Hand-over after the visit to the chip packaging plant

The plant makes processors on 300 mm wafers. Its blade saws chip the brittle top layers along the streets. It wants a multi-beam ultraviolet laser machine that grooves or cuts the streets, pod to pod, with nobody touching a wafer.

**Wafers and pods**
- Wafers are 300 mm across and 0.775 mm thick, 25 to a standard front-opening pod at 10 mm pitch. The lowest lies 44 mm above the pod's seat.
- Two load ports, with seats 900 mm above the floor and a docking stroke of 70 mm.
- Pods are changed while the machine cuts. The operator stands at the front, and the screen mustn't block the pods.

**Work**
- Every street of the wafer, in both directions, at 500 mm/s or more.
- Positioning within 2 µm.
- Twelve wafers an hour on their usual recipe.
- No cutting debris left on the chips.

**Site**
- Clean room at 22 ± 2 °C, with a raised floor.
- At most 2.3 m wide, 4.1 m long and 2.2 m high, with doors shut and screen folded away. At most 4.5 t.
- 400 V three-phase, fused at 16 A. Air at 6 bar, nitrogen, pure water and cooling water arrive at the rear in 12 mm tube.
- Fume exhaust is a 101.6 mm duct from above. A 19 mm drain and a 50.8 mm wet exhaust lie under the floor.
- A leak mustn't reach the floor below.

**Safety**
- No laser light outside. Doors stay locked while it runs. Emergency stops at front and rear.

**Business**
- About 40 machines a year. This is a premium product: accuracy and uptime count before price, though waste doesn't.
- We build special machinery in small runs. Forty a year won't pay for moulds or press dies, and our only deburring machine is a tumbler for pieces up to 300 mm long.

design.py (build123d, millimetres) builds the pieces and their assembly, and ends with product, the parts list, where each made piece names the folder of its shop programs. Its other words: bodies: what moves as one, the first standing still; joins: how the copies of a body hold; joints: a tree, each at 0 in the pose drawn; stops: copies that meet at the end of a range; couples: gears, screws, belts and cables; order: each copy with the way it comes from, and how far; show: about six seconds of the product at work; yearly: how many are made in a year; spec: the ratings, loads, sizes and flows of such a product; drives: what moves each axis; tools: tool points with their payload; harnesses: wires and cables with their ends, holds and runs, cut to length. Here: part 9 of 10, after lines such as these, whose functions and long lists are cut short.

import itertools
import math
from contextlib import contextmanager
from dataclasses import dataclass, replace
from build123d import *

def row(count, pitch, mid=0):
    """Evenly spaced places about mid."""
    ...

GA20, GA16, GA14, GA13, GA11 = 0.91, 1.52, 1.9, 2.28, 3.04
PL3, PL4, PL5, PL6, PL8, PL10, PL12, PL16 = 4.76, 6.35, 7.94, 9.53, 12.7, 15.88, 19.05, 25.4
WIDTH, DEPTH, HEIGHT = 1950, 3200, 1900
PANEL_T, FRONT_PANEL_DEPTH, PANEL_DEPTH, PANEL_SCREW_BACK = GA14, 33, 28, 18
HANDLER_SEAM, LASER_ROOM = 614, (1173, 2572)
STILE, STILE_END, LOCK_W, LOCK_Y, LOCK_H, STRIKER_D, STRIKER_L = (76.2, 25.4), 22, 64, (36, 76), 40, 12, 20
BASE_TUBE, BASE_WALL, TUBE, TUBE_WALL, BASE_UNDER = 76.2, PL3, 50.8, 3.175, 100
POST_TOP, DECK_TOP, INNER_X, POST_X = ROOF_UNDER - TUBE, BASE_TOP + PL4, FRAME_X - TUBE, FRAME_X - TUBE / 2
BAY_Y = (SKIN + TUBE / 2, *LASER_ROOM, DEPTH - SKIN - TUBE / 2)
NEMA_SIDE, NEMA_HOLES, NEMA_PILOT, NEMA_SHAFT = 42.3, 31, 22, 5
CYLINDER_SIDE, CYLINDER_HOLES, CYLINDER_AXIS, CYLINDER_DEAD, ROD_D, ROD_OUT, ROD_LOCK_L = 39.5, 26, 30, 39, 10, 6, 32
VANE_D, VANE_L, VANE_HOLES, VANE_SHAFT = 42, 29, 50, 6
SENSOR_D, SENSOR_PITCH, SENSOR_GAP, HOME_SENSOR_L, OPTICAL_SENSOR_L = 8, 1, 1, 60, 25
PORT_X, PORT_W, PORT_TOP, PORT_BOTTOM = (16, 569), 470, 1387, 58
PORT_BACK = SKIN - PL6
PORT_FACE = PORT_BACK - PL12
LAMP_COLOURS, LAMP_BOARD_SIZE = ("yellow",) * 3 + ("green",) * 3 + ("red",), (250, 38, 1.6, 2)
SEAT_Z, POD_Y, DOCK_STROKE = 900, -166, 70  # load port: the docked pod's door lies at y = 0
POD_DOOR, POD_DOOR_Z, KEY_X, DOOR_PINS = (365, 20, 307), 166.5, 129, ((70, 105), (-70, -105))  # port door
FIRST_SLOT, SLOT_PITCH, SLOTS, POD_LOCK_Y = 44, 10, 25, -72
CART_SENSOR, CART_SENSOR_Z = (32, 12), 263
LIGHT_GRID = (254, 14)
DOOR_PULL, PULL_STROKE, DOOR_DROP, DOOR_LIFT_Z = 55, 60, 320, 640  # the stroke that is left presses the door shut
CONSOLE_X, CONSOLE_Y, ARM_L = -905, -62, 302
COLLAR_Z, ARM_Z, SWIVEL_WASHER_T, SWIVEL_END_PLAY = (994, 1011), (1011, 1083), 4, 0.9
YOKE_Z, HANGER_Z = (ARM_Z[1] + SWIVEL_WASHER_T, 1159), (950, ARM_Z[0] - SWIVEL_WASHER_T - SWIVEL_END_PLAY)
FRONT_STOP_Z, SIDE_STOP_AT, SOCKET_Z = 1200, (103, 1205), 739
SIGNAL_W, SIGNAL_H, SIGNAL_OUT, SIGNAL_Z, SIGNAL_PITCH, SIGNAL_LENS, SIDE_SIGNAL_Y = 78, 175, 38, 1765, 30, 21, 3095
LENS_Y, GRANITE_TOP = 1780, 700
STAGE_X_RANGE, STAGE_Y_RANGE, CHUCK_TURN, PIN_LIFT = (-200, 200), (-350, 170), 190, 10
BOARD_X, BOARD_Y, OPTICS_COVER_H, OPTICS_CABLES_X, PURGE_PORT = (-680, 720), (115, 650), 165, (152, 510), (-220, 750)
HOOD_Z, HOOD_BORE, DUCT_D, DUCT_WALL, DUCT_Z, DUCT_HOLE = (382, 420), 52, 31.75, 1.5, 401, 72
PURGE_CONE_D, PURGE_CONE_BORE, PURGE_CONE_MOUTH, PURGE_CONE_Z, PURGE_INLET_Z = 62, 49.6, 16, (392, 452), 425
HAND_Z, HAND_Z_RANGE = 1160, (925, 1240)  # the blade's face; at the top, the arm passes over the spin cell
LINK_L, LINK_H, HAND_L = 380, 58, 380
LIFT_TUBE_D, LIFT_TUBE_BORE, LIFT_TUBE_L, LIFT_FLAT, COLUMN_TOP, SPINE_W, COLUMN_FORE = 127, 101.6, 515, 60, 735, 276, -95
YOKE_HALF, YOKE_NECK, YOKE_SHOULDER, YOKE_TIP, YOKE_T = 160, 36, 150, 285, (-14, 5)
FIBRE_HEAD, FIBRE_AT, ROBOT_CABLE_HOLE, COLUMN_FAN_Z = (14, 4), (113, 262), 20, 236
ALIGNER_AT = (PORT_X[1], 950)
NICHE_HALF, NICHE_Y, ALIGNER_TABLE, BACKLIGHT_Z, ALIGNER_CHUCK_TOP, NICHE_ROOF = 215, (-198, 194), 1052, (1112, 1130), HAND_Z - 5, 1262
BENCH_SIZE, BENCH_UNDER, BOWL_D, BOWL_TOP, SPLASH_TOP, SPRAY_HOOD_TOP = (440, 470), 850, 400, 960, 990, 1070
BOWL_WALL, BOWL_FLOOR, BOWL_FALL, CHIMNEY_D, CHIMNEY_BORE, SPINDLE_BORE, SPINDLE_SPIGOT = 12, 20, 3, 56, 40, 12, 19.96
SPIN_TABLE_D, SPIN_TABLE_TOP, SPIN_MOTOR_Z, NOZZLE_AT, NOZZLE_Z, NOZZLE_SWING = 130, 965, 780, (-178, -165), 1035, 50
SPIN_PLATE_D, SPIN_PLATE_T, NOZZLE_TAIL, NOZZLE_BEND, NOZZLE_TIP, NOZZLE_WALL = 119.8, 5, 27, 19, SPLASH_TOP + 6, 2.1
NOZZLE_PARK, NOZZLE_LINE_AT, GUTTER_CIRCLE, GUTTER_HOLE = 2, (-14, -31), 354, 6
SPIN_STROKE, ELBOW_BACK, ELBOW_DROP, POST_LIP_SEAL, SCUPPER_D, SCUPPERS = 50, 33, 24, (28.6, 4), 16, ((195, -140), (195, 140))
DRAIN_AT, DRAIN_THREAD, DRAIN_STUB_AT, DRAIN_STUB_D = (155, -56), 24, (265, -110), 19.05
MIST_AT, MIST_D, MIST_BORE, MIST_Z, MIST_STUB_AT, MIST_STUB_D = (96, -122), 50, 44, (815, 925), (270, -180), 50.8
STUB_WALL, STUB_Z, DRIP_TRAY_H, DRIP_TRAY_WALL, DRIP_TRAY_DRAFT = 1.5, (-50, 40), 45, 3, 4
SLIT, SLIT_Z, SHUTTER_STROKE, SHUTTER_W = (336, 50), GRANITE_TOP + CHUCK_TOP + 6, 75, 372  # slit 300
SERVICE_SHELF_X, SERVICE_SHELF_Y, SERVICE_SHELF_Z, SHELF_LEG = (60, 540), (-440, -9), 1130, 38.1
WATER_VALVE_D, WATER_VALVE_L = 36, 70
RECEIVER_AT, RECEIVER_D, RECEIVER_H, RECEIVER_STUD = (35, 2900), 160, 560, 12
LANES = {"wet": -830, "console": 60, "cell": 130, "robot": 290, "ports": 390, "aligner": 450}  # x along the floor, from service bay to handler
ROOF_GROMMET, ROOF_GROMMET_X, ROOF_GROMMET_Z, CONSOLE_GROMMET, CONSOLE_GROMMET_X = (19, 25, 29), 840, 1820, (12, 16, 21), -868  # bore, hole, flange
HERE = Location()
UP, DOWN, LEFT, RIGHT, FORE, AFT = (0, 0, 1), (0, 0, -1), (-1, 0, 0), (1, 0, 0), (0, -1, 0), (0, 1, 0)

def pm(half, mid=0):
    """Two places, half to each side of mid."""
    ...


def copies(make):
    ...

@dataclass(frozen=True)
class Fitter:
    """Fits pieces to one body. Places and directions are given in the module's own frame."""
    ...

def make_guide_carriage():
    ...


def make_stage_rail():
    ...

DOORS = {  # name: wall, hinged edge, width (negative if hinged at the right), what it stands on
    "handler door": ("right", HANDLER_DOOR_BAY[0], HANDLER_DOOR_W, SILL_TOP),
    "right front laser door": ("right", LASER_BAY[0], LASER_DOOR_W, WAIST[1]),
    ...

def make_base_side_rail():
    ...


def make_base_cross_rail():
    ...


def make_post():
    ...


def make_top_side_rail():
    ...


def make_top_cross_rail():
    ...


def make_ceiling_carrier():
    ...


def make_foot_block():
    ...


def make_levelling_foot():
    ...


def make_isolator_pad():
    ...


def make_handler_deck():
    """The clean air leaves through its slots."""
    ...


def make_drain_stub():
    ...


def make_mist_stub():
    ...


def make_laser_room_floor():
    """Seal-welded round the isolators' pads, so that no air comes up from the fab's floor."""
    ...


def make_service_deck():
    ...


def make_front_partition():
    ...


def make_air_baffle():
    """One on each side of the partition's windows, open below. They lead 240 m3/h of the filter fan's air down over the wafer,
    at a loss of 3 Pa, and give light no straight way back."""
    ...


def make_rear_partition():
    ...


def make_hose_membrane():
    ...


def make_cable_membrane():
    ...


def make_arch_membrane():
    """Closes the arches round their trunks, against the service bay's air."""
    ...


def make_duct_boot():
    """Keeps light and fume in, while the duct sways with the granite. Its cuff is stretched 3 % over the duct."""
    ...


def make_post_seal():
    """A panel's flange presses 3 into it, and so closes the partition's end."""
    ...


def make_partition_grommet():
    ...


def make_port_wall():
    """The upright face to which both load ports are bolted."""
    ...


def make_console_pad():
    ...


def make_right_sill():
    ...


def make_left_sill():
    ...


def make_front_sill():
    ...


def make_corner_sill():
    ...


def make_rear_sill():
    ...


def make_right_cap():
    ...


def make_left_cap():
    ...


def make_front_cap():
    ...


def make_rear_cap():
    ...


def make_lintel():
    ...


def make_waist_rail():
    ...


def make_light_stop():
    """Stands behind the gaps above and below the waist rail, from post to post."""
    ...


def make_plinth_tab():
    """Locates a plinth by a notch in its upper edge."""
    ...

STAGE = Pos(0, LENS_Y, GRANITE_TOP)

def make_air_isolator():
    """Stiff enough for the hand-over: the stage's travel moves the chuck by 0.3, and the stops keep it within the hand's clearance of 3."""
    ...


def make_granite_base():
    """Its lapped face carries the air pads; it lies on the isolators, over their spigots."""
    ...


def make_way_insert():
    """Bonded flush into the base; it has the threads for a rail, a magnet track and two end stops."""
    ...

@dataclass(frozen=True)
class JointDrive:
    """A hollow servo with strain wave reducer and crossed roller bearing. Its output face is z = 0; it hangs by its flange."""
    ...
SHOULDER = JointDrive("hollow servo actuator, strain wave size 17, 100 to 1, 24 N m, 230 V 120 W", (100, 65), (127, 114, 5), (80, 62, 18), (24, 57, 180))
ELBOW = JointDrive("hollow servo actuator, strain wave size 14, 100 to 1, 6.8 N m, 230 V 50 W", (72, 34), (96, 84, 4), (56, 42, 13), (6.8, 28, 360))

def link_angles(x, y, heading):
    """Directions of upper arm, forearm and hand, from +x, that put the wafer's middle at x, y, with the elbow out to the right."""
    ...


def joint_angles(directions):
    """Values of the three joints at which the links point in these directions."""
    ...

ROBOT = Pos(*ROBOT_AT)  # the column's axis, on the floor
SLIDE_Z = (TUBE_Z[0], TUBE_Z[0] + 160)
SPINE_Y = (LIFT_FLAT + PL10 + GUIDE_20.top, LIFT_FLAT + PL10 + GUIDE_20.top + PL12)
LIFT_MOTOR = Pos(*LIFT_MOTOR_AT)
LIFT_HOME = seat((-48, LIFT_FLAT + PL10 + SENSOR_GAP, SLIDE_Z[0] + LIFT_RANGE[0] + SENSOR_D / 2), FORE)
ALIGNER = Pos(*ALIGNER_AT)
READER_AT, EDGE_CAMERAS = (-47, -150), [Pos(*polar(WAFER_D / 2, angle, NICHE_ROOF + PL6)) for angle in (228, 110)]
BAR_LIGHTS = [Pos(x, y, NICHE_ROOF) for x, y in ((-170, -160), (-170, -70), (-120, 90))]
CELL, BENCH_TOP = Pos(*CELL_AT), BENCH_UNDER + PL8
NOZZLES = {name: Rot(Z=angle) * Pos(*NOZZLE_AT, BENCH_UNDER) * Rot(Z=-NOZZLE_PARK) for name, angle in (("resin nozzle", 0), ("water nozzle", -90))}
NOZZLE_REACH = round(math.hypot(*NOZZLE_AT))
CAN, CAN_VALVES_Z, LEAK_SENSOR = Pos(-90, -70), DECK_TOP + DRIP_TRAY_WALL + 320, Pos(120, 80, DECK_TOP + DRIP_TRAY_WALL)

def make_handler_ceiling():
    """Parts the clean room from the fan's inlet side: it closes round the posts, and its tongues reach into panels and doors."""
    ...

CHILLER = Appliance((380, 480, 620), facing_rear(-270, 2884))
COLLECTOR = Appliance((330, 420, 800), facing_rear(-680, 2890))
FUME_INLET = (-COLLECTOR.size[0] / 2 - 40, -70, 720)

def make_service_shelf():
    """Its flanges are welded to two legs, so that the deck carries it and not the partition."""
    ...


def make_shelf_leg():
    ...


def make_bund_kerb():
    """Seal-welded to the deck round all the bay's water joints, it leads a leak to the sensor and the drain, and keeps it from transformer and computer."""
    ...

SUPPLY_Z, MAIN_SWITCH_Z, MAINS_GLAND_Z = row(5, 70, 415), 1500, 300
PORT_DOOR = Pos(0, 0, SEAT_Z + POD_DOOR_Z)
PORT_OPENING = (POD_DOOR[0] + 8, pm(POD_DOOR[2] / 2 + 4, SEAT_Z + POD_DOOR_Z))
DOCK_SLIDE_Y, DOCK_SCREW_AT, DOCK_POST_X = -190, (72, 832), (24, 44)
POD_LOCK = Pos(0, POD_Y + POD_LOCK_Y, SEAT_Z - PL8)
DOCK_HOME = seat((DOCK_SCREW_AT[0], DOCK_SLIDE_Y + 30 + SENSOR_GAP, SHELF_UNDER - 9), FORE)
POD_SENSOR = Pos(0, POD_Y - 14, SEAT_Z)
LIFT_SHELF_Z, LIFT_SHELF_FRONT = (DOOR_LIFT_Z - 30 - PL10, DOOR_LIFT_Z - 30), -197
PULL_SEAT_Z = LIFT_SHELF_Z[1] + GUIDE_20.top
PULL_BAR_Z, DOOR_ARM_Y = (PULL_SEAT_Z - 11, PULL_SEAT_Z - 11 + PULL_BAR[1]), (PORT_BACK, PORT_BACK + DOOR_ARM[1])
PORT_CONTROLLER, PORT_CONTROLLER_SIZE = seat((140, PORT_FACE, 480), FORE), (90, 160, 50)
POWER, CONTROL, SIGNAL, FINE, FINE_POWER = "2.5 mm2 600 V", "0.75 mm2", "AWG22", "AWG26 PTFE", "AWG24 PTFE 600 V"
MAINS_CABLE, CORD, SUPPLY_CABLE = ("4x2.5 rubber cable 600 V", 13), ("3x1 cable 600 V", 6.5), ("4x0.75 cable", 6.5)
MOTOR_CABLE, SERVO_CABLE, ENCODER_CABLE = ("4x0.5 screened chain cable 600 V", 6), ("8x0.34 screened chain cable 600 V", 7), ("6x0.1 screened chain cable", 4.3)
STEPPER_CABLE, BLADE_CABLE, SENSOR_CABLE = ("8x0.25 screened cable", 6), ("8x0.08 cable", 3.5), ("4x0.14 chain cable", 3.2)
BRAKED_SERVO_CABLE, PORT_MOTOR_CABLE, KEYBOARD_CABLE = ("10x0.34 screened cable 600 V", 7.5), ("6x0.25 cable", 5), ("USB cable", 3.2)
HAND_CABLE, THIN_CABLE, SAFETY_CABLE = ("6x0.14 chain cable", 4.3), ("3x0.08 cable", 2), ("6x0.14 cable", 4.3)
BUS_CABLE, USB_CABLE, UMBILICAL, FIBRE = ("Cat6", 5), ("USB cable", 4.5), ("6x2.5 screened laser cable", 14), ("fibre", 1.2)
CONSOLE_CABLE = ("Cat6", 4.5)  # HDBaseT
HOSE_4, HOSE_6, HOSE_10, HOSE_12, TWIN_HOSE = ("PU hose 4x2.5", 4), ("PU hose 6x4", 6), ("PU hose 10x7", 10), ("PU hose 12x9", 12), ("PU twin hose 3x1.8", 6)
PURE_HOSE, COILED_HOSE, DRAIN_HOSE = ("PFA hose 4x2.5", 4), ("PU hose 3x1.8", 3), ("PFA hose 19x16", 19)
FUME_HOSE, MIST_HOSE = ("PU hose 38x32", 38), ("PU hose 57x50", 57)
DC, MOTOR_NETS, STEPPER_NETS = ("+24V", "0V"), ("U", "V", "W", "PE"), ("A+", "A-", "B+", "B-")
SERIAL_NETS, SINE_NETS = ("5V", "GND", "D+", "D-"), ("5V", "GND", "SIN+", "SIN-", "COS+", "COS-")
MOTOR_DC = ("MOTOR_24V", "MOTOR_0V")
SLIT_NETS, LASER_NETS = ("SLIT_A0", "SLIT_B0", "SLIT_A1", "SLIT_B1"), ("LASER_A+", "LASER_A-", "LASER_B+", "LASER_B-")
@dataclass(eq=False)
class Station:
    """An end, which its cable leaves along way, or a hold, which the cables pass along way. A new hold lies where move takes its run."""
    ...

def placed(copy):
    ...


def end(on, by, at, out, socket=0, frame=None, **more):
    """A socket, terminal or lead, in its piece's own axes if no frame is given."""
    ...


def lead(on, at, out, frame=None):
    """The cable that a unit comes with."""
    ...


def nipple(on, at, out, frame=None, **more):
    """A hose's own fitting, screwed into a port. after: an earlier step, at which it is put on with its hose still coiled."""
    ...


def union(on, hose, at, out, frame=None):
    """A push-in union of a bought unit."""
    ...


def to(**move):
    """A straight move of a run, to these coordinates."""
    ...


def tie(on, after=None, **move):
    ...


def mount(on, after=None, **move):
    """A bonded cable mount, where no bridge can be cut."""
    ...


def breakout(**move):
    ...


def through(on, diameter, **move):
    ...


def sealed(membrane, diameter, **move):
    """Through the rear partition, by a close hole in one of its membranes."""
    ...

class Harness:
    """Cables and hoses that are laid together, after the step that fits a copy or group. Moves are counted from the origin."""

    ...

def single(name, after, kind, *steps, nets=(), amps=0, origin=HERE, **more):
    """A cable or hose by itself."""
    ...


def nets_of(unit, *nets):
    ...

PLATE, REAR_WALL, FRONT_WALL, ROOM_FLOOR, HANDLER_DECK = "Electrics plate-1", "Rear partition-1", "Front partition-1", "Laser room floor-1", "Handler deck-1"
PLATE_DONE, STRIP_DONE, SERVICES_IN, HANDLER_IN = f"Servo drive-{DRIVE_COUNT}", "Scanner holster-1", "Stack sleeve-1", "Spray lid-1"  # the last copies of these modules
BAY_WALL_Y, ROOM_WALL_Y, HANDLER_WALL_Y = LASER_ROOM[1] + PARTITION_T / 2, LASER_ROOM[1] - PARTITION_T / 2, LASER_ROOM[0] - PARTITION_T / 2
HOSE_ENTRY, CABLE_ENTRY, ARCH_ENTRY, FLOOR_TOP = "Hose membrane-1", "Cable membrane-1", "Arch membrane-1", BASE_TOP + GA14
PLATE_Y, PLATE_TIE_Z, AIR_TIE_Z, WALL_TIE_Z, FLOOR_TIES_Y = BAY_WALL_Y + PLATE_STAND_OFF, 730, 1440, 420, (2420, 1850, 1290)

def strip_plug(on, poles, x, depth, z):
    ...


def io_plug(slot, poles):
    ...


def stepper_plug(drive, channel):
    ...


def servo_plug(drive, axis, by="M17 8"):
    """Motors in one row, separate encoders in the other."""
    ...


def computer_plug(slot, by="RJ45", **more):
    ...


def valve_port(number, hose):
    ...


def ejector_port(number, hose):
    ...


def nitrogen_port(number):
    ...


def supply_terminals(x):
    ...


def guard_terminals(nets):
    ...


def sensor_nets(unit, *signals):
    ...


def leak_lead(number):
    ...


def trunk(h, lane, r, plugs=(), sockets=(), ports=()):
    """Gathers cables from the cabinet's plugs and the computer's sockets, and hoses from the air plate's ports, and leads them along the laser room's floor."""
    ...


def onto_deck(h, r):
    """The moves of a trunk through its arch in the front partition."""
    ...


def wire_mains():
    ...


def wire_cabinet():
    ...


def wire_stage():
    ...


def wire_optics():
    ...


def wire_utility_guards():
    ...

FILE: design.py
def wire_supplies():
    def inlet(number):
        unit, length = (f"Water valve-{number}", PANEL_T + PL3 + WATER_VALVE_L) if number <= 3 else (f"Supply union-{number - 3}", 24)
        return nipple(unit, (0, 0, -length), DOWN, after="Supply union-2")
    single("Air supply", "@supply panel", HOSE_12, inlet(5), to(x=-851, y=3000), mount("Dust collector-1", y=2900), to(y=BAY_WALL_Y + 6),
           *(tie(REAR_WALL, z=z) for z in row(3, 350, 1100)), to(z=1520), to(y=PLATE_Y + 35, z=1648),
           union("Air regulator-1", HOSE_12, (60, -35, 28), RIGHT))
    single("Ejector air", SERVICES_IN, HOSE_10, union("Air regulator-1", HOSE_10, (-60, -16, 28), LEFT),
           union("Vacuum ejectors-1", HOSE_10, (55, -16, 28), RIGHT))
    single("Valve air", SERVICES_IN, HOSE_10, union("Vacuum ejectors-1", HOSE_10, (-55, -16, 28), LEFT), union("Valve island-1", HOSE_10, (50, -16, 28), RIGHT))
    single("Receiver air", SERVICES_IN, HOSE_10, union("Valve island-1", HOSE_10, (-50, -16, 28), LEFT), to(x=-280), to(y=2730), to(x=-55, y=2920, z=1400),
           mount("Service shelf-1", z=SERVICE_SHELF_Z - 45), to(z=990), to(x=RECEIVER_AT[0], y=RECEIVER_AT[1], z=830),
           union("Air receiver-1", HOSE_10, (0, 0, RECEIVER_H), UP))
    single("Nitrogen supply", "@supply panel", HOSE_12, inlet(4), to(x=-851, y=3000), mount("Dust collector-1", y=2900), to(y=2680),
           to(x=-828, y=BAY_WALL_Y + 6), *(tie(REAR_WALL, z=z) for z in (*row(3, 300, 945), 1600)), to(y=BAY_WALL_Y + 10, z=1835), to(x=-740, y=BAY_WALL_Y + 6),
           *(tie(REAR_WALL, x=x) for x in (-700, -400)), to(x=-340), to(x=-220, y=PLATE_Y + 22),
           union("Nitrogen regulator-1", HOSE_12, (0, 30, 22), AFT), bend=45)
    duct_top, cone = GRANITE_TOP + DUCT_Z + DUCT_D / 2 + 2, nipple("Purge cone-1", (PURGE_CONE_D / 2, 0, PURGE_INLET_Z), RIGHT, after="Purge cone-1")
    wall = [to(z=1360), sealed(HOSE_ENTRY, 6, y=LASER_ROOM[1]), to(y=2520)]
    single("Cover purge", "Optics cover-1", HOSE_4, nitrogen_port(1), *wall, to(y=2480, z=1450),
           nipple("Optics cover-1", (PURGE_PORT[0], BOARD_Y[1] + GA16, PURGE_PORT[1]), AFT))
    single("Lens purge", SERVICES_IN, HOSE_4, nitrogen_port(0), *wall, to(z=1190), to(x=-60, y=2400, z=1160), to(x=0, y=2320, z=duct_top),
           *(Station("holds", {"tie": "Fume duct-1"}, move=to(y=y), bare=True) for y in (2280, 1980)),
           to(y=1940), to(x=60, y=1890, z=cone.at.Z), to(y=LENS_Y + 60), cone)
    single("Fume hose", SERVICES_IN, FUME_HOSE, nipple("Fume duct-1", (0, 850, DUCT_Z), AFT), to(y=2760), to(y=2960, z=DECK_TOP + FUME_INLET[2]),
           nipple("Dust collector-1", FUME_INLET, LEFT), bend=170)

    for number, name in ((2, "in"), (3, "out")):
        back = COLLECTOR.place.position.Y - COLLECTOR.size[1] / 2 - 6
        single(f"Cooling water {name}", "@supply panel", HOSE_12, inlet(number), to(x=-851, y=3000), mount("Dust collector-1", y=2900), to(y=2600),
               to(x=-700, y=back), mount("Dust collector-1", x=-620),
               union("Chiller-1", HOSE_12, (CHILLER.place.position.X - CHILLER.size[0] / 2, back, SUPPLY_Z[number - 1]), LEFT, HERE), bend=50)
    single("Water supply", "@supply panel", HOSE_12, inlet(1), to(x=-851, y=3000), mount("Dust collector-1", y=2900), to(y=2850), to(y=2675, z=DECK_TOP + 50),
           to(x=LANES["wet"], y=2605, z=DECK_TOP + 25), through(ARCH_ENTRY, 14, y=ROOM_WALL_Y), to(y=2540), to(y=2450, z=FLOOR_TOP + 6), *(tie(ROOM_FLOOR, y=y) for y in FLOOR_TIES_Y), to(y=1260),
           to(y=1170, z=DECK_TOP + 6), tie(HANDLER_DECK, y=860), to(y=780), to(x=-797, y=640, z=CAN_VALVES_Z), mount("Cell leg-1", y=557),
           to(y=490), to(x=-750, y=370), can_port(-30, HOSE_12), bend=50)
    single("Drain hose", HANDLER_IN, DRAIN_HOSE, nipple("Drain fitting-1", (0, 0, -40), DOWN), nipple("Drain stub-1", (0, 0, STUB_Z[1]), UP), bend=400)
    single("Mist hose", HANDLER_IN, MIST_HOSE, nipple("Mist pipe-1", (0, 0, MIST_Z[0]), DOWN), nipple("Mist stub-1", (0, 0, STUB_Z[1]), UP))


def can_port(x, hose):
    return union("Pressure can-1", hose, (x, 20, CAN_VALVES_Z), AFT)


def wire_cell():
    h, r, leg = Harness("Cell", HANDLER_IN, 45, CELL), 9.5, "Cell leg-1"
    spin, nozzles, leak, valves, reeds = servo_plug(4, 1), [stepper_plug(1, k) for k in (2, 3)], io_plug(15, 4), io_plug(14, 4), io_plug(13, 4)
    vacuum, raises, lowers, nitrogen = ejector_port(1, HOSE_6), valve_port(10, HOSE_4), valve_port(11, HOSE_4), nitrogen_port(2)
    deck = h.run(trunk(h, "cell", r, [spin, *nozzles, leak, valves, reeds], ports=[vacuum, raises, lowers, nitrogen]), *onto_deck(h, r), h.world(y=1040),
                 tie(HANDLER_DECK, x=660), tie(HANDLER_DECK, x=400), to(x=300), tie(HANDLER_DECK, y=590), tie(HANDLER_DECK, y=400), bend=65, cover="braid")
    low = h.run(deck, to(y=350), to(x=290, y=275, z=265), to(x=240, y=193, z=280), to(x=125), tie(leg, z=420), bend=50, cover="braid")
    middle = h.run(low, tie(leg, z=600), cover="braid")
    high = h.run(middle, to(z=760), tie(leg, x=40), cover="braid")
    h.cable(SENSOR_CABLE, leak, h.run(deck, to(y=340), to(x=280, y=275, z=245), to(x=230, y=80), to(x=120), leak_lead(3), bend=25),
            sensor_nets("leak", "OK"), 0.02)
    h.cable(SENSOR_CABLE, valves, h.run(low, to(z=CAN_VALVES_Z), to(x=-55, y=40), end("Pressure can-1", "M12 4", (35, 20, CAN_VALVES_Z), AFT)),
            ("0V", "RESIN", "RINSE", "RESIN_LOW"), 0.2)
    h.cable(HOSE_4, nitrogen, h.run(low, to(z=CAN_VALVES_Z), to(x=-85, y=60), can_port(5, HOSE_4)))
    h.cable(HOSE_6, vacuum, h.run(low, to(z=530), to(x=0, y=0), nipple("Spin motor-1", (0, 0, -145), DOWN), bend=70))
    for port, z in ((raises, 6), (lowers, CYLINDER_DEAD + SPIN_STROKE - 6)):
        barrel = nipple("Cylinder barrel-1", (0, -CYLINDER_SIDE / 2, z), FORE)
        h.cable(HOSE_4, port, h.run(middle, to(z=barrel.at.Z), to(y=0), barrel, bend=25))
    h.cable(SENSOR_CABLE, reeds, h.run(middle, to(z=693), to(y=65), reed_lead("Cylinder barrel-1"), bend=25), sensor_nets("spin lift", "UP", "DOWN"), 0.02)
    h.cable(SERVO_CABLE, spin, h.run(high, to(x=-130), to(y=0, z=SPIN_MOTOR_Z - 105), lead("Spin motor-1", (-30, 0, -105), LEFT), bend=95),
            nets_of("spin", *MOTOR_NETS, *SERIAL_NETS), 2.6)
    steppers = [lead(f"Stepper case-{k}", (0, 0, -40), DOWN) for k in (2, 3)]
    h.run(high, to(x=-100), to(x=-200, y=130), to(y=50, z=BENCH_UNDER - 3), mount("Cell bench-1", y=0), to(y=-40), to(y=-120, z=760), steppers[0])
    h.run(high, to(x=-100), steppers[1])
    for name, plug, motor in zip(NOZZLES, nozzles, steppers):
        h.cable(STEPPER_CABLE, plug, motor, nets_of(name, *STEPPER_NETS, *SERIAL_NETS), 1.7)

    for k, (name, x) in enumerate(zip(("Resin line", "Rinse line"), pm(25)), 1):  # each is sealed into the bench
        pipe, elbow = f"Nozzle pipe-{k}", nipple(f"Nozzle elbow-{k}", (0, -ELBOW_BACK, -ELBOW_DROP), DOWN, after="Nozzle elbow-2")
        single(name, HANDLER_IN, PURE_HOSE, union("Pressure can-1", PURE_HOSE, (x, 0, CAN_VALVES_Z + 15), UP), to(z=570 + 30 * k),
               h.spot(pipe, *NOZZLE_LINE_AT, -130), through("Cell bench-1", 5, z=BENCH_UNDER), mount("Cell bench-1", "Nozzle elbow-2", z=BENCH_TOP),
               elbow, origin=CELL, bend=34, slack=2.5)


def reed_lead(barrel):
    return lead(barrel, (CYLINDER_SIDE / 2, 10, 40), RIGHT)


def wire_aligner():
    h, r, roof = Harness("Aligner", "@aligner", 45, ALIGNER), 9.5, "Niche roof-1"
    x, wall_y, top = LANES["aligner"] - ALIGNER_AT[0], HANDLER_WALL_Y - ALIGNER_AT[1] - r, NICHE_ROOF + PL6
    motor, cameras, slit = servo_plug(2, 1), [computer_plug(k) for k in (5, 6)], guard_terminals(SLIT_NETS)
    backlight, reader, *lights = (io_plug(k, 4) for k in range(3, 8))
    vacuum, shuts, opens = ejector_port(2, HOSE_6), valve_port(0, HOSE_4), valve_port(1, HOSE_4)
    low = h.run(trunk(h, "aligner", r, [motor, backlight, reader, slit, *lights], cameras, [vacuum, shuts, opens]), *onto_deck(h, r), to(y=110),
                to(z=320), to(y=wall_y, z=450), tie(FRONT_WALL, z=520), bend=50, cover="braid")
    middle = h.run(low, tie(FRONT_WALL, z=740), tie(FRONT_WALL, z=940), cover="braid")
    high = h.run(middle, tie(FRONT_WALL, z=1200), cover="braid")
    fork = h.run(high, to(z=top + 28), to(y=170, z=top + 6), mount(roof, y=150), bend=35)
    h.cable(SERVO_CABLE, motor, h.run(middle, to(z=ALIGNER_TABLE + 19), to(y=63), lead("Aligner motor stator-1", (-18, 63, 19), LEFT)),
            nets_of("aligner", *MOTOR_NETS, *SERIAL_NETS), 0.5)
    h.cable(HOSE_6, vacuum, h.run(middle, to(z=1022), to(y=150), to(x=-60, y=60, z=972),
                                  nipple("Rotary union-1", (0, 0, -34), DOWN, after="Rotary union-1"), bend=25))
    h.cable(SENSOR_CABLE, backlight, h.run(middle, to(z=1088), lead("Backlight-1", (-100, 150, BACKLIGHT_Z[0]), DOWN), bend=20), ("BACKLIGHT", "0V"), 1.25)
    sockets = [end(f"Edge camera-{k}", "RJ45", (0, 14.5, 22), AFT, row=RIGHT) for k in (1, 2)]
    h.cable(BUS_CABLE, cameras[0], h.run(fork, sockets[0]), amps=0.15)
    h.cable(BUS_CABLE, cameras[1], h.run(high, to(z=1230), to(**h.world(x=sockets[1].at.X, z=sockets[1].at.Z)), sockets[1], bend=30), amps=0.15)
    h.cable(SENSOR_CABLE, reader, h.run(fork, to(y=120), to(x=READER_AT[0], y=-50, z=top + 30), through(roof, 22, z=NICHE_ROOF), to(z=NICHE_ROOF - 28),
                                        end("Code reader-1", "M12 4", (READER_AT[0], READER_AT[1] + 27, NICHE_ROOF - 28), AFT), bend=20),
            sensor_nets("reader", "A", "B"), 0.2)
    for k, (plug, place) in enumerate(zip(lights, BAR_LIGHTS), 1):
        light = h.run(fork, to(y=135), to(x=place.position.X, y=place.position.Y, z=top + 30), through(roof, 8, z=top),
                      end(f"Bar light-{k}", "spring", (0, 0, 0), UP, row=RIGHT, pitch=2.5), bend=15)
        h.cable(SENSOR_CABLE, plug, light, (f"LIGHT{k}", "0V"), 0.1)

    gate = h.run(low, to(z=550), to(x=x - 35, y=wall_y + r - 4, z=630), to(z=700), *(tie(FRONT_WALL, **h.world(x=at)) for at in (360, 130)), bend=35)
    for port, z in ((shuts, 6), (opens, CYLINDER_DEAD + SHUTTER_STROKE - 6)):
        barrel = nipple("Slit cylinder barrel-1", (0, -CYLINDER_SIDE / 2, z), FORE)
        h.cable(HOSE_4, port, h.run(gate, h.world(x=80), h.world(x=60, y=barrel.at.Y - 35, z=barrel.at.Z - 20), barrel, bend=25))
    h.cable(SENSOR_CABLE, slit, h.run(gate, h.world(x=90), reed_lead("Slit cylinder barrel-1"), bend=25), SLIT_NETS, 0.02)


def wire_robot():
    h, r, spine = Harness("Robot", "Hand valve-1", 50, ROBOT), 10, "Robot spine-1"
    lift, joints = servo_plug(3, 0, "M17 12"), [servo_plug(3, 1), servo_plug(3, 2), servo_plug(4, 0)]
    home, fan, hand, vacuum = io_plug(9, 4), io_plug(10, 4), io_plug(11, 6), ejector_port(3, HOSE_4)
    deck = h.run(trunk(h, "robot", r, [lift, *joints, home, fan, hand], ports=[vacuum]), *onto_deck(h, r), to(y=430), tie(HANDLER_DECK, x=250),
                 to(x=130), tie(HANDLER_DECK, y=340), bend=70, cover="braid")
    x, y, z = LIFT_MOTOR.position
    motor = h.run(deck, to(y=290), to(x=x + 18, y=180, z=z - 90), through(spine, 16, y=sum(SPINE_Y) / 2),
                  end("Robot lift motor-1", "Micro-Fit 2x5", (18, 30, -90), AFT, row=UP, fitted_in_place=True, after="Robot lift motor-1"))
    h.cable(BRAKED_SERVO_CABLE, lift, motor, nets_of("lift", *MOTOR_NETS, *SERIAL_NETS, "BRAKE+", "BRAKE-"), 1.5)
    h.cable(SENSOR_CABLE, home, h.run(deck, to(y=300), to(x=60, y=170, z=250), to(x=-48, z=LIFT_HOME.position.Z), sensor_lead("Home sensor-1"), bend=25),
            sensor_nets("lift", "HOME"), 0.02)
    blower = h.run(deck, to(y=290), to(x=55, y=150, z=COLUMN_FAN_Z - 18), through(spine, 8, y=sum(SPINE_Y) / 2), to(y=COLUMN_FORE + 20),
                   end("Column fan-1", "JST PH 2", (30, 18, 20), RIGHT, row=AFT, fitted_in_place=True, after="Column fan-1"), bend=20)
    h.cable(SENSOR_CABLE, fan, blower, DC, 0.1)

    fixed = h.run(deck, to(y=165), to(x=0), tie(HANDLER_DECK, y=235), bend=65, cover="braid")
    slide = h.hold(Station("holds", {"by": "Robot lift slide-1"}, move=to(x=0, y=LIFT_FLAT + PL10 / 2, z=sum(SLIDE_Z) / 2)), FORE)
    h.run(fixed, to(y=425), to(z=slide.at.Z), slide, bend=180, cover="braid")
    tube = h.run(slide, to(y=-42), breakout(z=700), cover="braid")
    h.cable(SERVO_CABLE, joints[0], h.run(tube, lead("Shoulder drive-1", (0, -35, -JointDrive.drop - SHOULDER.body[1]), DOWN)),
            nets_of("shoulder", *MOTOR_NETS, *SERIAL_NETS), 0.8)
    fork = stripped = h.run(tube, to(z=740), to(y=0, z=820), Station("ends", {"by": "strip", "body": "robot lift"}, move=to(z=850)))
    rise = ()  # along the floor of the link below, to the hollow drive in its tip
    for k, (arm, name, x) in enumerate((("Upper arm-1", "elbow", 160), ("Forearm-1", "wrist", 80)), 1):
        fork = h.run(fork, *rise, h.spot(arm, 0, 0, 48), h.spot(arm, 62, 35, 48), mount(arm, **h.spot(arm, x, 35, 48)), bend=26, slack=-2)
        rise = h.spot(arm, LINK_L - 110, 0, 8), h.spot(arm, LINK_L, 0, 8)
        nets = nets_of(name, *MOTOR_NETS, *SERIAL_NETS)
        h.cable(SERVO_CABLE, joints[k], stripped, nets, 0.4)
        plug = end(f"Link drive-{k}", "Micro-Fit 2x4", (-ELBOW.body[0] / 2, 0, -30), LEFT, row=UP, fitted_in_place=True)
        h.wires(FINE_POWER, 0.4, nets, stripped, h.run(fork, plug, cover="sleeve"))
    valve = "Hand valve-1"
    fork = h.run(fork, *rise, h.spot(valve, 0, 0, -10), h.spot(valve, 0, -5, 16), mount(valve, **h.spot(valve, 0, -5, 26)), bend=26, slack=-2)
    at, nets = placed(valve).frame, sensor_nets("hand", "VALVE", "VACUUM", "WAFER", "MAP")
    h.cable(HAND_CABLE, hand, stripped, nets, 0.1)
    h.wires(FINE, 0.1, nets, stripped, h.run(fork, h.spot(valve, 0, -5, 58), end(valve, "JST GH 6", (12, -27, 39), UP, row=RIGHT, fitted_in_place=True), bend=12))
    single("Mapping sensor lead", valve, THIN_CABLE, sensor_lead("Optical sensor-1", OPTICAL_SENSOR_L), to(y=-11), to(x=4, y=1), to(z=28), to(x=18, y=4),
           end(valve, "spring", (18, -14, 28), AFT, row=UP, pitch=2.5), origin=at, bend=8, nets=sensor_nets("hand", "MAP"), amps=0.02)
    single("Amplifier lead", valve, THIN_CABLE, lead("Mapping amplifier-1", (YOKE_NECK + 5, 34, 0), FORE), to(y=24), to(y=12, z=14),
           end(valve, "spring", (27, -14, 14), AFT, row=UP, pitch=2.5), origin=at, nets=sensor_nets("hand", "WAFER"), amps=0.04)
    h.cable(HOSE_4, vacuum, h.run(fork, h.spot(valve, 0, -5, 66), h.spot(valve, -16, -33, 66), union(valve, HOSE_4, (-16, -33, 39), UP), bend=16))
    single("Blade vacuum", valve, HOSE_4, union(valve, HOSE_4, (-20, -14, 14), AFT), nipple("Hose elbow-1", (0, -10, 4.5), FORE))
    single("Sending fibre", valve, FIBRE, lead("Fibre head-1", (-7, 0, 2), LEFT), to(x=-158, z=10), to(y=160, z=6), mount("Hand yoke-1", x=-100),
           to(x=39, z=6.5), lead("Mapping amplifier-1", (39, 96, 6.5), AFT), origin=at, bend=35)
    single("Receiving fibre", valve, FIBRE, lead("Fibre head-2", (-7, 0, 2), LEFT), to(x=158, z=10), to(y=160, z=6), mount("Hand yoke-1", x=100),
           to(x=43, z=6.5), lead("Mapping amplifier-1", (43, 96, 6.5), AFT), origin=at, bend=35)


def sensor_lead(on, length=HOME_SENSOR_L):
    return lead(on, (0, 0, -length), DOWN)


def port_socket(number, by, column, rank, way):
    """The port controller has two ranks of four sockets on its top, and as many underneath."""
    return end(f"Port controller-{number}", by, (row(4, 21)[column], way[2] * PORT_CONTROLLER_SIZE[1] / 2, (13, 37)[rank]), (0, way[2], 0), 10, keyed="marked",
               after=f"Port controller-{number}")


def wire_port_feeds():
    h, r = Harness("Port feeds", "@right load port", 50), 9
    sources = [(supply_terminals(x), computer_plug(slot), valve_port(number, HOSE_6)) for x, slot, number in ((-30, 2, 4), (0, 3, 5))]
    deck = h.run(trunk(h, "ports", r, *zip(*sources)), *onto_deck(h, r), *(tie(HANDLER_DECK, y=y) for y in (860, 620, 350)), cover="braid")
    for number, (x, (supply, bus, air)) in enumerate(zip(PORT_X, sources), 1):
        hole = x + PORT_CONTROLLER.position.X
        near = h.run(deck, to(y=127), tie(HANDLER_DECK, x=hole + math.copysign(130, deck.at.X - hole)), cover="braid")
        for column, (kind, source, by, nets, amps) in enumerate(((SUPPLY_CABLE, supply, "M12 4", (*DC, *MOTOR_DC), 3.4), (BUS_CABLE, bus, "M12 8", (), 0),
                                                                 (HOSE_6, air, "fitting", (), 0)), 1):
            socket = port_socket(number, by, column, 1, DOWN)
            h.cable(kind, source, h.run(near, to(x=hole, y=100, z=260), through(f"Port plate-{number}", 30, y=PORT_BACK), to(y=socket.at.Y - 20),
                                        to(x=socket.at.X, y=socket.at.Y, z=335), socket, bend=35), nets, amps)

def wire_port(number, tag):
    frame, plate, done = Pos(X=PORT_X[number - 1]), f"Port plate-{number}", f"Shelf floor-{number}"
    name, stepper = f"{tag.capitalize()} port", (*STEPPER_NETS, "BRAKE+", "BRAKE-")

    h = Harness(f"{name} door drive", done, 25, frame)
    plugs, low = [port_socket(number, by, column, 0, DOWN) for column, by in enumerate(("M12 8", "M8 4", "M8 4"))], h.hold(mount(plate, x=60, y=PORT_FACE - 4, z=235), DOWN)
    for plug in plugs:
        h.run(plug, low)
    h.cable(PORT_MOTOR_CABLE, plugs[0], h.run(low, to(z=167), to(y=-60), lead(f"Door motor-{number}", (NEMA_SIDE / 2, 0, -73), RIGHT)),
            nets_of(f"{tag} door", *stepper), 1.7)
    h.cable(SENSOR_CABLE, plugs[1], h.run(low, to(z=185), sensor_lead(f"Home sensor-{2 * number}")), sensor_nets(f"{tag} door", "HOME"), 0.02)
    cart = end(f"Cart sensor-{number}", "M8 4", (0, 12, 0), AFT)
    h.cable(SENSOR_CABLE, plugs[2], h.run(low, to(z=145), to(x=30, y=-130), to(x=0, y=-110, z=CART_SENSOR_Z), cart), sensor_nets(f"{tag} cart", "NEAR"), 0.05)

    h, lock = Harness(f"{name} dock", done, 25, frame), f"Vane actuator-{3 * number}"
    plugs, high = [port_socket(number, by, column, 1, UP) for column, by in enumerate(("M12 4", "M8 4", "M8 4", "fitting"))], h.hold(tie(plate, x=125, y=PORT_FACE - 5, z=725), UP)
    for plug in plugs:
        h.run(plug, high)
    h.cable(PORT_MOTOR_CABLE, plugs[0], h.run(high, to(z=760), to(x=DOCK_SCREW_AT[0], y=-20, z=DOCK_SCREW_AT[1]),
                                              lead(f"Dock motor-{number}", (0, 0, -40), DOWN)), nets_of(f"{tag} dock", *STEPPER_NETS), 1.7)
    h.cable(SENSOR_CABLE, plugs[1], h.run(high, to(z=790), to(x=DOCK_SCREW_AT[0], y=-10, z=DOCK_HOME.position.Z),
                                          sensor_lead(f"Home sensor-{2 * number + 1}")), sensor_nets(f"{tag} dock", "HOME"), 0.02)
    slide = h.run(high, to(z=775), to(x=5, y=-5), to(z=843), mount(f"Dock slide-{number}", y=-163), bend=34, cover="spiral")
    h.cable(SENSOR_CABLE, plugs[2], h.run(slide, to(x=0, y=POD_SENSOR.position.Y), sensor_lead(f"Optical sensor-{number + 1}", OPTICAL_SENSOR_L), bend=14),
            sensor_nets(f"{tag} pod", "SEATED"), 0.02)
    h.cable(TWIN_HOSE, plugs[3], h.run(slide, to(y=-175), to(x=0, y=-202, z=POD_LOCK.position.Z - 24),
                                       nipple(lock, (0, VANE_D / 2, -24), AFT, after=lock)))

    h, barrel, controller = Harness(f"{name} door opener", done, 25, frame), f"Pull cylinder barrel-{number}", f"Port controller-{number}"
    face = PORT_FACE - PORT_CONTROLLER_SIZE[2]
    plugs = [end(controller, by, (x, 60, PORT_CONTROLLER_SIZE[2]), UP, 10) for x, by in zip(row(4, 21), ("fitting", "fitting", "fitting", "M8 4"))]
    fixed = h.hold(mount(controller, x=140, y=face - 6, z=415), DOWN)
    for plug in plugs:
        h.run(plug, to(y=plug.free.Y - 26), to(z=495), to(x=140, y=face - 6, z=440), fixed)
    shelf = h.rolling_loop(fixed, h.hold(mount(f"Door lift shelf-{number}", x=88, y=-160, z=sum(LIFT_SHELF_Z) / 2), DOWN), DOOR_DROP + 60, cover="braid")
    for plug, z in zip(plugs, (6, CYLINDER_DEAD + PULL_STROKE - 6)):
        h.cable(HOSE_4, plug, h.run(shelf, to(z=700), nipple(barrel, (0, -CYLINDER_SIDE / 2, z), FORE), bend=20))
    h.cable(SENSOR_CABLE, plugs[3], h.run(shelf, to(z=620), to(x=95, y=-137, z=PULL_SEAT_Z + 10),
                                          lead(barrel, (CYLINDER_SIDE / 2, -10, 80), RIGHT), bend=15), sensor_nets(f"{tag} door", "SHUT", "PULLED"), 0.02)
    arm, key_z, vanes = f"Port door arm-{number}", PORT_DOOR.position.Z, [f"Vane actuator-{3 * number - k}" for k in (2, 1)]
    bar = h.run(shelf, to(z=748), to(x=0, y=-185), to(z=PULL_BAR_Z[1] + 3), tie(f"Door pull bar-{number}", y=-90), bend=38)
    h.cable(TWIN_HOSE, plugs[2], h.run(bar, through(arm, 8, y=sum(DOOR_ARM_Y) / 2), to(y=90), to(x=25, z=730), to(y=42, z=795), mount(arm, z=830),
                                       mount(arm, z=930), to(z=980), to(y=27, z=key_z),
                                       nipple(vanes[1], (KEY_X - VANE_D / 2, 27, key_z), LEFT, frame)))
    tops = [nipple(vane, (x, 27, key_z + VANE_D / 2), UP, frame) for vane, x in zip(vanes, pm(KEY_X))]
    single(f"{name} key link", done, TWIN_HOSE, tops[0], to(z=key_z + 55), tops[1])

    h, back = Harness(f"{name} lamps", done, 15, frame), PORT_BACK + 2.5
    plug = port_socket(number, "M12 12", 3, 0, UP)
    board = Station("ends", {"board": f"Lamp board-{number}", "ref": "J1", "fitted_in_place": True},
                    Vector(placed(f"Lamp board-{number}").point((0, -12, -10))), Vector(AFT))
    fork = h.run(plug, to(y=-20, z=660), through(plate, 26, y=PORT_FACE + PL12 / 2), to(y=45), to(x=192, y=back, z=720),
                 *(mount(plate, z=z) for z in row(3, 220, 980)), to(z=1253), mount(plate, x=150), cover="sleeve")
    h.run(fork, to(x=40), to(x=0, y=50, z=board.at.Z), board, cover="sleeve")
    curtain = lead(f"Light grid-{number}", (100, PORT_BACK, PORT_OPENING[1][1] + LIGHT_GRID[1] / 2), AFT)
    h.wires(FINE, 0.1, (*(f"LAMP{k + 1}" for k in range(len(LAMP_COLOURS))), "+24V"), plug, board)
    h.wires(FINE, 0.1, nets_of("grid", "24V", "0V", "CLEAR"), plug, h.run(fork, to(x=100, y=back + 14, z=curtain.at.Z), curtain))


def wire_safety():
    """Stop buttons and guard locks each form a chain of two channels, which every cable takes out and back. The harness runs under the roof, along both sides."""
    h, r, z = Harness("Safety", "Pivot screw-12", 35), 6, POST_TOP + 10
    stopping, signals = strip_plug("Safety relay-1", 8, 0, 30, 50), strip_plug("Safety relay-1", 10, 0, 72, 50)
    guarding = end("Safety relay-1", "pluggable 3.81 20", (0, -119, 0), FORE, row=UP, fitted_in_place=True)
    root = h.hold(breakout(x=signals.at.X, y=PLATE_Y + 54, z=1790), UP)
    for plug in (stopping, signals):
        h.run(plug, root)
    h.run(guarding, to(y=guarding.free.Y + 70), to(z=guarding.at.Z + 80), to(y=root.at.Y, z=root.at.Z - 30), root, cover="spiral")
    locks = [end(f"Door switch-{k + 1}", "M12 8", (0, LOCK_Y[1], POST_TOP - 25), AFT, fitted_in_place=True) for k in range(len(DOORS))]
    stops = [control_terminals(f"Stop button body-{k + 1}") for k in range(3)]
    lamps = [end(f"Signal lamp body-{k}", "spring", (0, 0, 0), AFT, row=UP, pitch=2.5, after=f"Signal lamp body-{k}") for k in (1, 2)]
    sleeved, rear_y, forks = {"cover": "sleeve"}, LASER_ROOM[1] + TUBE / 2 + r + 1, {}

    def branch(fork, lock):
        h.run(fork, to(**dict(zip("xyz", lock.free + lock.way * 40))), lock, bend=25)

    def channels(chain, *links):
        return tuple(f"{chain}_{channel}{link}" for link in links for channel in "AB")

    def past_partition(side, y):
        return to(x=side * ROOF_GROMMET_X, y=y + 70, z=ROOF_GROMMET_Z - 3.5 * (side > 0)), to(y=y - 60), to(x=side * (INNER_X - r), y=y - 150, z=z)
    for side, rail, across, room, handler in ((1, "Top side rail-2", (520, 740), (2300, 2060, 1880, 1600, 1340), (950, 620)),
                                              (-1, "Top side rail-1", row(4, -340, -230), (2300, 1980, 1660, 1340), (950, 620, 260))):
        fork = h.run(root, to(z=1830), to(x=root.at.X + side * 50, y=rear_y, z=z), mount("Top cross rail-3", x=across[0]), **sleeved)
        forks[side, "rear"] = fork = h.run(fork, *(mount("Top cross rail-3", x=x) for x in across[1:]), **sleeved)
        for wall_y, places in ((LASER_ROOM[1], room), (LASER_ROOM[0], handler)):
            for y in places:
                forks[side, y] = fork = h.run(fork, *past_partition(side, wall_y) * (y == places[0]), mount(rail, y=y), **sleeved)
    for place, lock in zip(((1, 620), (1, 1880), (1, 2060), (-1, 260)), locks):
        branch(forks[place], lock)

    post = h.run(forks[1, 1340], to(y=1290), to(y=1230, z=1800), to(x=925, y=LASER_ROOM[0] + TUBE / 2 + 3, z=1720), mount("Post-4", z=1600))
    door = h.run(post, to(z=1540), to(x=WIDTH / 2 - PANEL_T - 5, y=1235, z=1360), mount("Laser door with stop-1", z=1290), slack=20, **sleeved)
    h.run(door, to(z=1260), to(x=stops[2].at.X, y=stops[2].at.Y, z=1245), stops[2], bend=15)

    back_y = BAY_Y[-1] - TUBE / 2 - 4.5
    rail = h.run(forks[1, "rear"], to(x=INNER_X - r), mount("Top side rail-2", y=2700), mount("Top side rail-2", y=3000), **sleeved)
    h.run(rail, to(y=3040), to(x=900, y=lamps[1].at.Y, z=SIGNAL_Z), lamps[1])
    h.run(rail, to(y=3040), to(y=3060, z=1800), to(x=905, y=back_y, z=1680), mount("Post-8", z=1620), mount("Post-8", z=1350), to(z=1310),
          to(x=stops[1].at.X, z=1270), to(y=stops[1].at.Y), stops[1], bend=20)
    fork = h.run(rail, to(y=back_y), mount("Top cross rail-4", x=780), mount("Top cross rail-4", x=480), mount("Top cross rail-4", x=200), **sleeved)
    branch(fork, locks[4])
    branch(h.run(fork, mount("Top cross rail-4", x=20), **sleeved), locks[5])

    strip, buttons = "Console strip-1", [control_terminals(name, RIGHT, after=STRIP_DONE) for name in ("Off button-1", "Key switch-2", "Reset button-1", "Key switch-1")]
    fork = h.run(forks[-1, 260], to(y=210), to(x=-865, y=170, z=1780), breakout(y=100), **sleeved)
    h.run(fork, to(y=25), to(x=lamps[0].at.X, z=SIGNAL_Z), lamps[0], bend=15)
    stripped = h.run(fork, to(y=60), to(x=-855, y=PANEL_T + 5, z=1730), Station("ends", {"by": "strip"}, move=to(z=1690)), **sleeved)
    fork = h.run(stripped, mount(strip, STRIP_DONE, z=1660), **sleeved)
    for button in buttons:
        h.run(fork, to(z=button.at.Z + 25), button, bend=12)
    h.run(fork, mount(strip, STRIP_DONE, z=1400), mount(strip, STRIP_DONE, z=1300), to(z=1275), to(x=CONSOLE_X, y=stops[0].at.Y, z=1245), stops[0],
          bend=15)

    for link, stop in enumerate(stops):
        h.cable(SENSOR_CABLE, stopping, stop, channels("STOP", link, link + 1), 0.05)
    for link, (lock, room) in enumerate(zip(locks, ("handler", "laser", "laser", "handler", "service", "service"))):
        h.cable(SAFETY_CABLE, guarding, lock, (*nets_of(room, "LOCK+", "LOCK-"), *channels("GUARD", link, link + 1)), 0.25)
    for lamp in lamps:
        h.cable(SENSOR_CABLE, signals, lamp, ("RED", "YELLOW", "GREEN", "0V"), 0.15)
    off, laser_key, reset, service_key = buttons
    inputs = {"OFF": off, "LASER_KEY": laser_key, "RESET1": reset, "RESET2": reset, "SERVICE_KEY": service_key}
    h.cable(SAFETY_CABLE, signals, stripped, ("+24V", *inputs), 0.05)
    h.wires(SIGNAL, 0.05, ("+24V",), stripped, off, laser_key, service_key)
    for net, button in inputs.items():
        h.wires(SIGNAL, 0.05, (net,), stripped, button)


def control_terminals(on, out=AFT, **more):
    """In the side of a control's contact block."""
    return end(on, "ferrule", (9.5 * out[0], 9.5 * out[1], -19), out, row=(out[1], out[0], 0), pitch=3, **more)


def wire_console():
    h, r, strip, yoke = Harness("Console", "@monitor", 30), 4.5, "Console strip-1", "Monitor yoke-1"
    screen, scanner = computer_plug(0, fitted_in_place=True), computer_plug(1, "USB-A")
    fork = h.run(trunk(h, "console", r, sockets=[screen, scanner]), *onto_deck(h, r), to(y=1075), *(tie(HANDLER_DECK, x=x) for x in (-130, -470)),
                 to(x=-770), tie(HANDLER_DECK, y=1000), tie(HANDLER_DECK, y=730), to(y=670), to(x=-879),
                 *(mount(HANDLER_DECK, y=y) for y in (480, 150)), to(y=20), to(x=-856, y=PANEL_T + r, z=320), mount(strip, STRIP_DONE, z=400),
                 mount(strip, STRIP_DONE, z=650), cover="braid")
    h.cable(USB_CABLE, scanner, h.run(fork, to(z=690), to(y=19, z=SOCKET_Z), lead("Scanner socket-1", (9.5, 0, -19), RIGHT)), amps=0.5)
    z, back, swivel = sum(ARM_Z) / 2, CONSOLE_Y + 22.5, placed(yoke).frame
    arm = h.run(fork, mount(strip, STRIP_DONE, z=800), to(x=CONSOLE_GROMMET_X, y=160, z=940), to(z=z), to(y=back),
                mount("Console arm-1", x=CONSOLE_X + 100), bend=36)
    neck = h.run(arm, mount("Console arm-1", x=CONSOLE_X + 180), to(x=CONSOLE_X + 215), h.spot(yoke, 20, 52, z - 20), h.spot(yoke, 0, 55, YOKE_Z[1] + 14),
                 h.spot(yoke, 0, 18, YOKE_Z[1] + 3), mount(yoke, **h.spot(yoke, 0, 0, YOKE_Z[1] + 3)))
    monitor = end("Monitor case-1", "RJ45", (0, 27, -105), DOWN, row=RIGHT, fitted_in_place=True)
    h.cable(CONSOLE_CABLE, screen, h.run(neck, h.spot(yoke, 0, -10, YOKE_Z[1] + 3), monitor), amps=0.55)
    single("Keyboard cable", "@monitor", KEYBOARD_CABLE, lead("Keyboard-1", (30, 190, 11), AFT), to(y=-175, z=974.5), to(y=-158, z=989), to(y=-135),
           to(y=-110, z=HANGER_Z[0] + 2), mount("Tray beam-1", y=-85), to(x=46, y=-45), to(y=28),
           mount("Tray hanger-1", x=43, z=HANGER_Z[1] - 10), mount(yoke, x=45, z=YOKE_Z[0] + 20), to(z=YOKE_Z[0] + 40), to(x=55, y=-42, z=YOKE_Z[1]),
           end("Monitor case-1", "USB-A", (55, 27, -105), DOWN, row=RIGHT), origin=swivel)


wire_mains()
wire_cabinet()
wire_stage()
wire_optics()
wire_aligner()
wire_robot()
wire_cell()
wire_supplies()
wire_utility_guards()
wire_port_feeds()
wire_port(1, "left")
wire_port(2, "right")
wire_safety()
wire_console()


# ======== Passages in the made pieces, and loads of use ========

def flow(medium, bar, clear, frame, inlet, outlet):
    return {"of": medium, "bar": bar, "bore": clear, "in": Fitter(frame).point(inlet), "out": Fitter(frame).point(outlet)}


FLOWS = [
    flow("air", 0.02, 25, STAGE, (0, 40, DUCT_Z), (0, 845, DUCT_Z)),  # fume
    flow("air", 0.8, 3, ALIGNER, (0, 0, ALIGNER_CHUCK_TOP - 5), (0, 0, ALIGNER_TABLE - PL8 - 30)),  # vacuum
    flow("air", 0.003, 40, CELL, (*MIST_AT, MIST_Z[1] - 4), (*MIST_AT, MIST_Z[0] + 4)),  # mist
    flow("water", 0.01, 14, CELL, (*DRAIN_AT, BENCH_TOP + BOWL_FLOOR - 4), (*DRAIN_AT, BENCH_TOP - 36)),
    *(flow("water", 3, 2, CELL * place, (0, -ELBOW_BACK, NOZZLE_Z - BENCH_UNDER - ELBOW_DROP + 3),
           (0, NOZZLE_REACH, NOZZLE_TIP + 3 - BENCH_UNDER)) for place in NOZZLES.values()),
]
LOADS = [
    *({"on": f"Dock plate-{k}", "newtons": 90, "way": list(DOWN), "at": [x, POD_Y, SEAT_Z]} for k, x in enumerate(PORT_X, 1)),  # a full pod
    {"on": "Keyboard tray-1", "newtons": 100, "way": list(DOWN), "at": placed("Keyboard tray-1").point((0, 30, GA11))},  # resting hands
]



def reach(x, y, heading):
    """Values of the robot's joints that put the wafer's middle at x, y, with the hand pointing along the heading."""
    return joint_angles(link_angles(x, y, heading))


def ramp(beat, keys):
    """The value at a beat, on straight lines through {beat: value}."""
    for (a, start), (b, end) in itertools.pairwise({0: 0, **keys}.items()):
        if beat <= b:
            return round(start + (end - start) * (beat - a) / (b - a), 2)
    return end


WAFER_PATH = [(280, 560, 90), (430, 560, 90), *((ALIGNER_AT[0], y, 90) for y in (560, 690, 820, 950, 950, 950, 820, 690, 560)),
              (380, 535, 120), (245, 485, 150), (195, 415, 180), (245, 345, 210), (380, 295, 240),
              *((PORT_X[1], y, 270) for y in (275, 180, 100, 30, -35, -100, POD_Y, POD_Y))]
SLOT_LIFT = SEAT_Z + FIRST_SLOT + 10 * SLOT_PITCH - HAND_Z
TIMING = {
    **dict.fromkeys(("handler door", "right rear laser door"), {3: 110}), "right front laser door": {1: 0, 4: 110},
    **dict.fromkeys(("right pod lock", "right key 1", "right key 2"), {1: 90}),
    "right door pull": {1: 0, 2: DOOR_PULL}, "right door lift": {2: 0, 6: DOOR_DROP}, "left dock": {3: 0, 8: DOCK_STROKE},
    "console arm": {5: 60}, "console swivel": {5: 60},
    "robot lift": {11: 0, 16: SLOT_LIFT + 4, 23: SLOT_LIFT + 4, 24: SLOT_LIFT}, "aligner": {6: 0, 8: 360},
    "resin nozzle": {3: 45, 7: 45, 9: 0}, "water nozzle": {9: 0, 11: 45, 14: 45, 16: 0}, "spin": {2: 0, 17: 2160}, "spin lift": {17: 0, 20: SPIN_STROKE},
    "splitter wheel": {2: 90}, "focus": {2: -2, 15: -2, 16: 10}, **{f"filter blade {k}": {2: 2} for k in range(1, 5)},
    "stage x": {2: -170, 5: 170, 6: 170, 9: -170, 12: -170, 15: 170, 18: 0},
    "stage y": {2: -60, 5: -60, 6: 0, 9: 0, 12: 60, 15: 60, 18: STAGE_Y_RANGE[0]},
    "chuck turn": {9: 0, 12: 90, 15: 90, 18: 0}, "slit shutter": {18: 0, 20: SHUTTER_STROKE}, "lift pins": {18: 0, 20: PIN_LIFT},
}
SHOW = [{"move": {**reach(*place), **{joint: ramp(beat, keys) for joint, keys in TIMING.items()}}, "seconds": 0.3, "steady": True}
        for beat, place in enumerate(WAFER_PATH, 1)]

if __name__ == "__main__":
    assembly = Compound(children=[
        *copies(make_base_side_rail),  # Base side rail
        *copies(make_base_cross_rail),  # Base cross rail
        *copies(make_foot_block),  # Foot block
        *copies(make_isolator_pad),  # Isolator pad
        *copies(make_handler_deck),  # Handler deck
        *copies(make_laser_room_floor),  # Laser room floor
        *copies(make_service_deck),  # Service deck
        *copies(make_drain_stub),  # Drain stub
        *copies(make_bund_kerb),  # Bund kerb
        *copies(make_shelf_leg),  # Shelf leg
        *copies(make_service_shelf),  # Service shelf
        *copies(make_mist_stub),  # Mist stub
        *copies(make_post),  # Post
        *copies(make_front_partition),  # Front partition
        *copies(make_rear_partition),  # Rear partition
        *copies(make_air_baffle),  # Air baffle
        *copies(make_ceiling_carrier),  # Ceiling carrier
        *copies(make_handler_ceiling),  # Handler ceiling
        *copies(make_top_side_rail),  # Top side rail
        *copies(make_top_cross_rail),  # Top cross rail
        *copies(make_port_wall),  # Port wall
        *copies(make_console_pad),  # Console pad
        *copies(make_lintel),  # Lintel
        *copies(make_front_sill),  # Front sill
        *copies(make_corner_sill),  # Corner sill
        *copies(make_rear_sill),  # Rear sill
        *copies(make_right_sill),  # Right sill
        *copies(make_left_sill),  # Left sill
        *copies(make_front_cap),  # Front cap
        *copies(make_rear_cap),  # Rear cap
        *copies(make_right_cap),  # Right cap
        *copies(make_left_cap),  # Left cap
        *copies(make_waist_rail),  # Waist rail
        *copies(make_light_stop),  # Light stop
        *copies(make_plinth_tab),  # Plinth tab
        *copies(make_levelling_foot),  # Levelling foot
        *copies(make_partition_grommet),  # Partition grommet
        *copies(make_hose_membrane),  # Hose membrane
        *copies(make_cable_membrane),  # Cable membrane
        *copies(make_arch_membrane),  # Arch membrane
        *copies(make_duct_boot),  # Duct boot
        *copies(make_post_seal),  # Post seal
        *copies(make_air_isolator),  # Air isolator
        *copies(make_granite_base),  # Granite base
        *copies(make_way_insert),  # Way insert
        *copies(make_stage_rail),  # Stage rail
        *copies(make_guide_carriage),  # Guide carriage
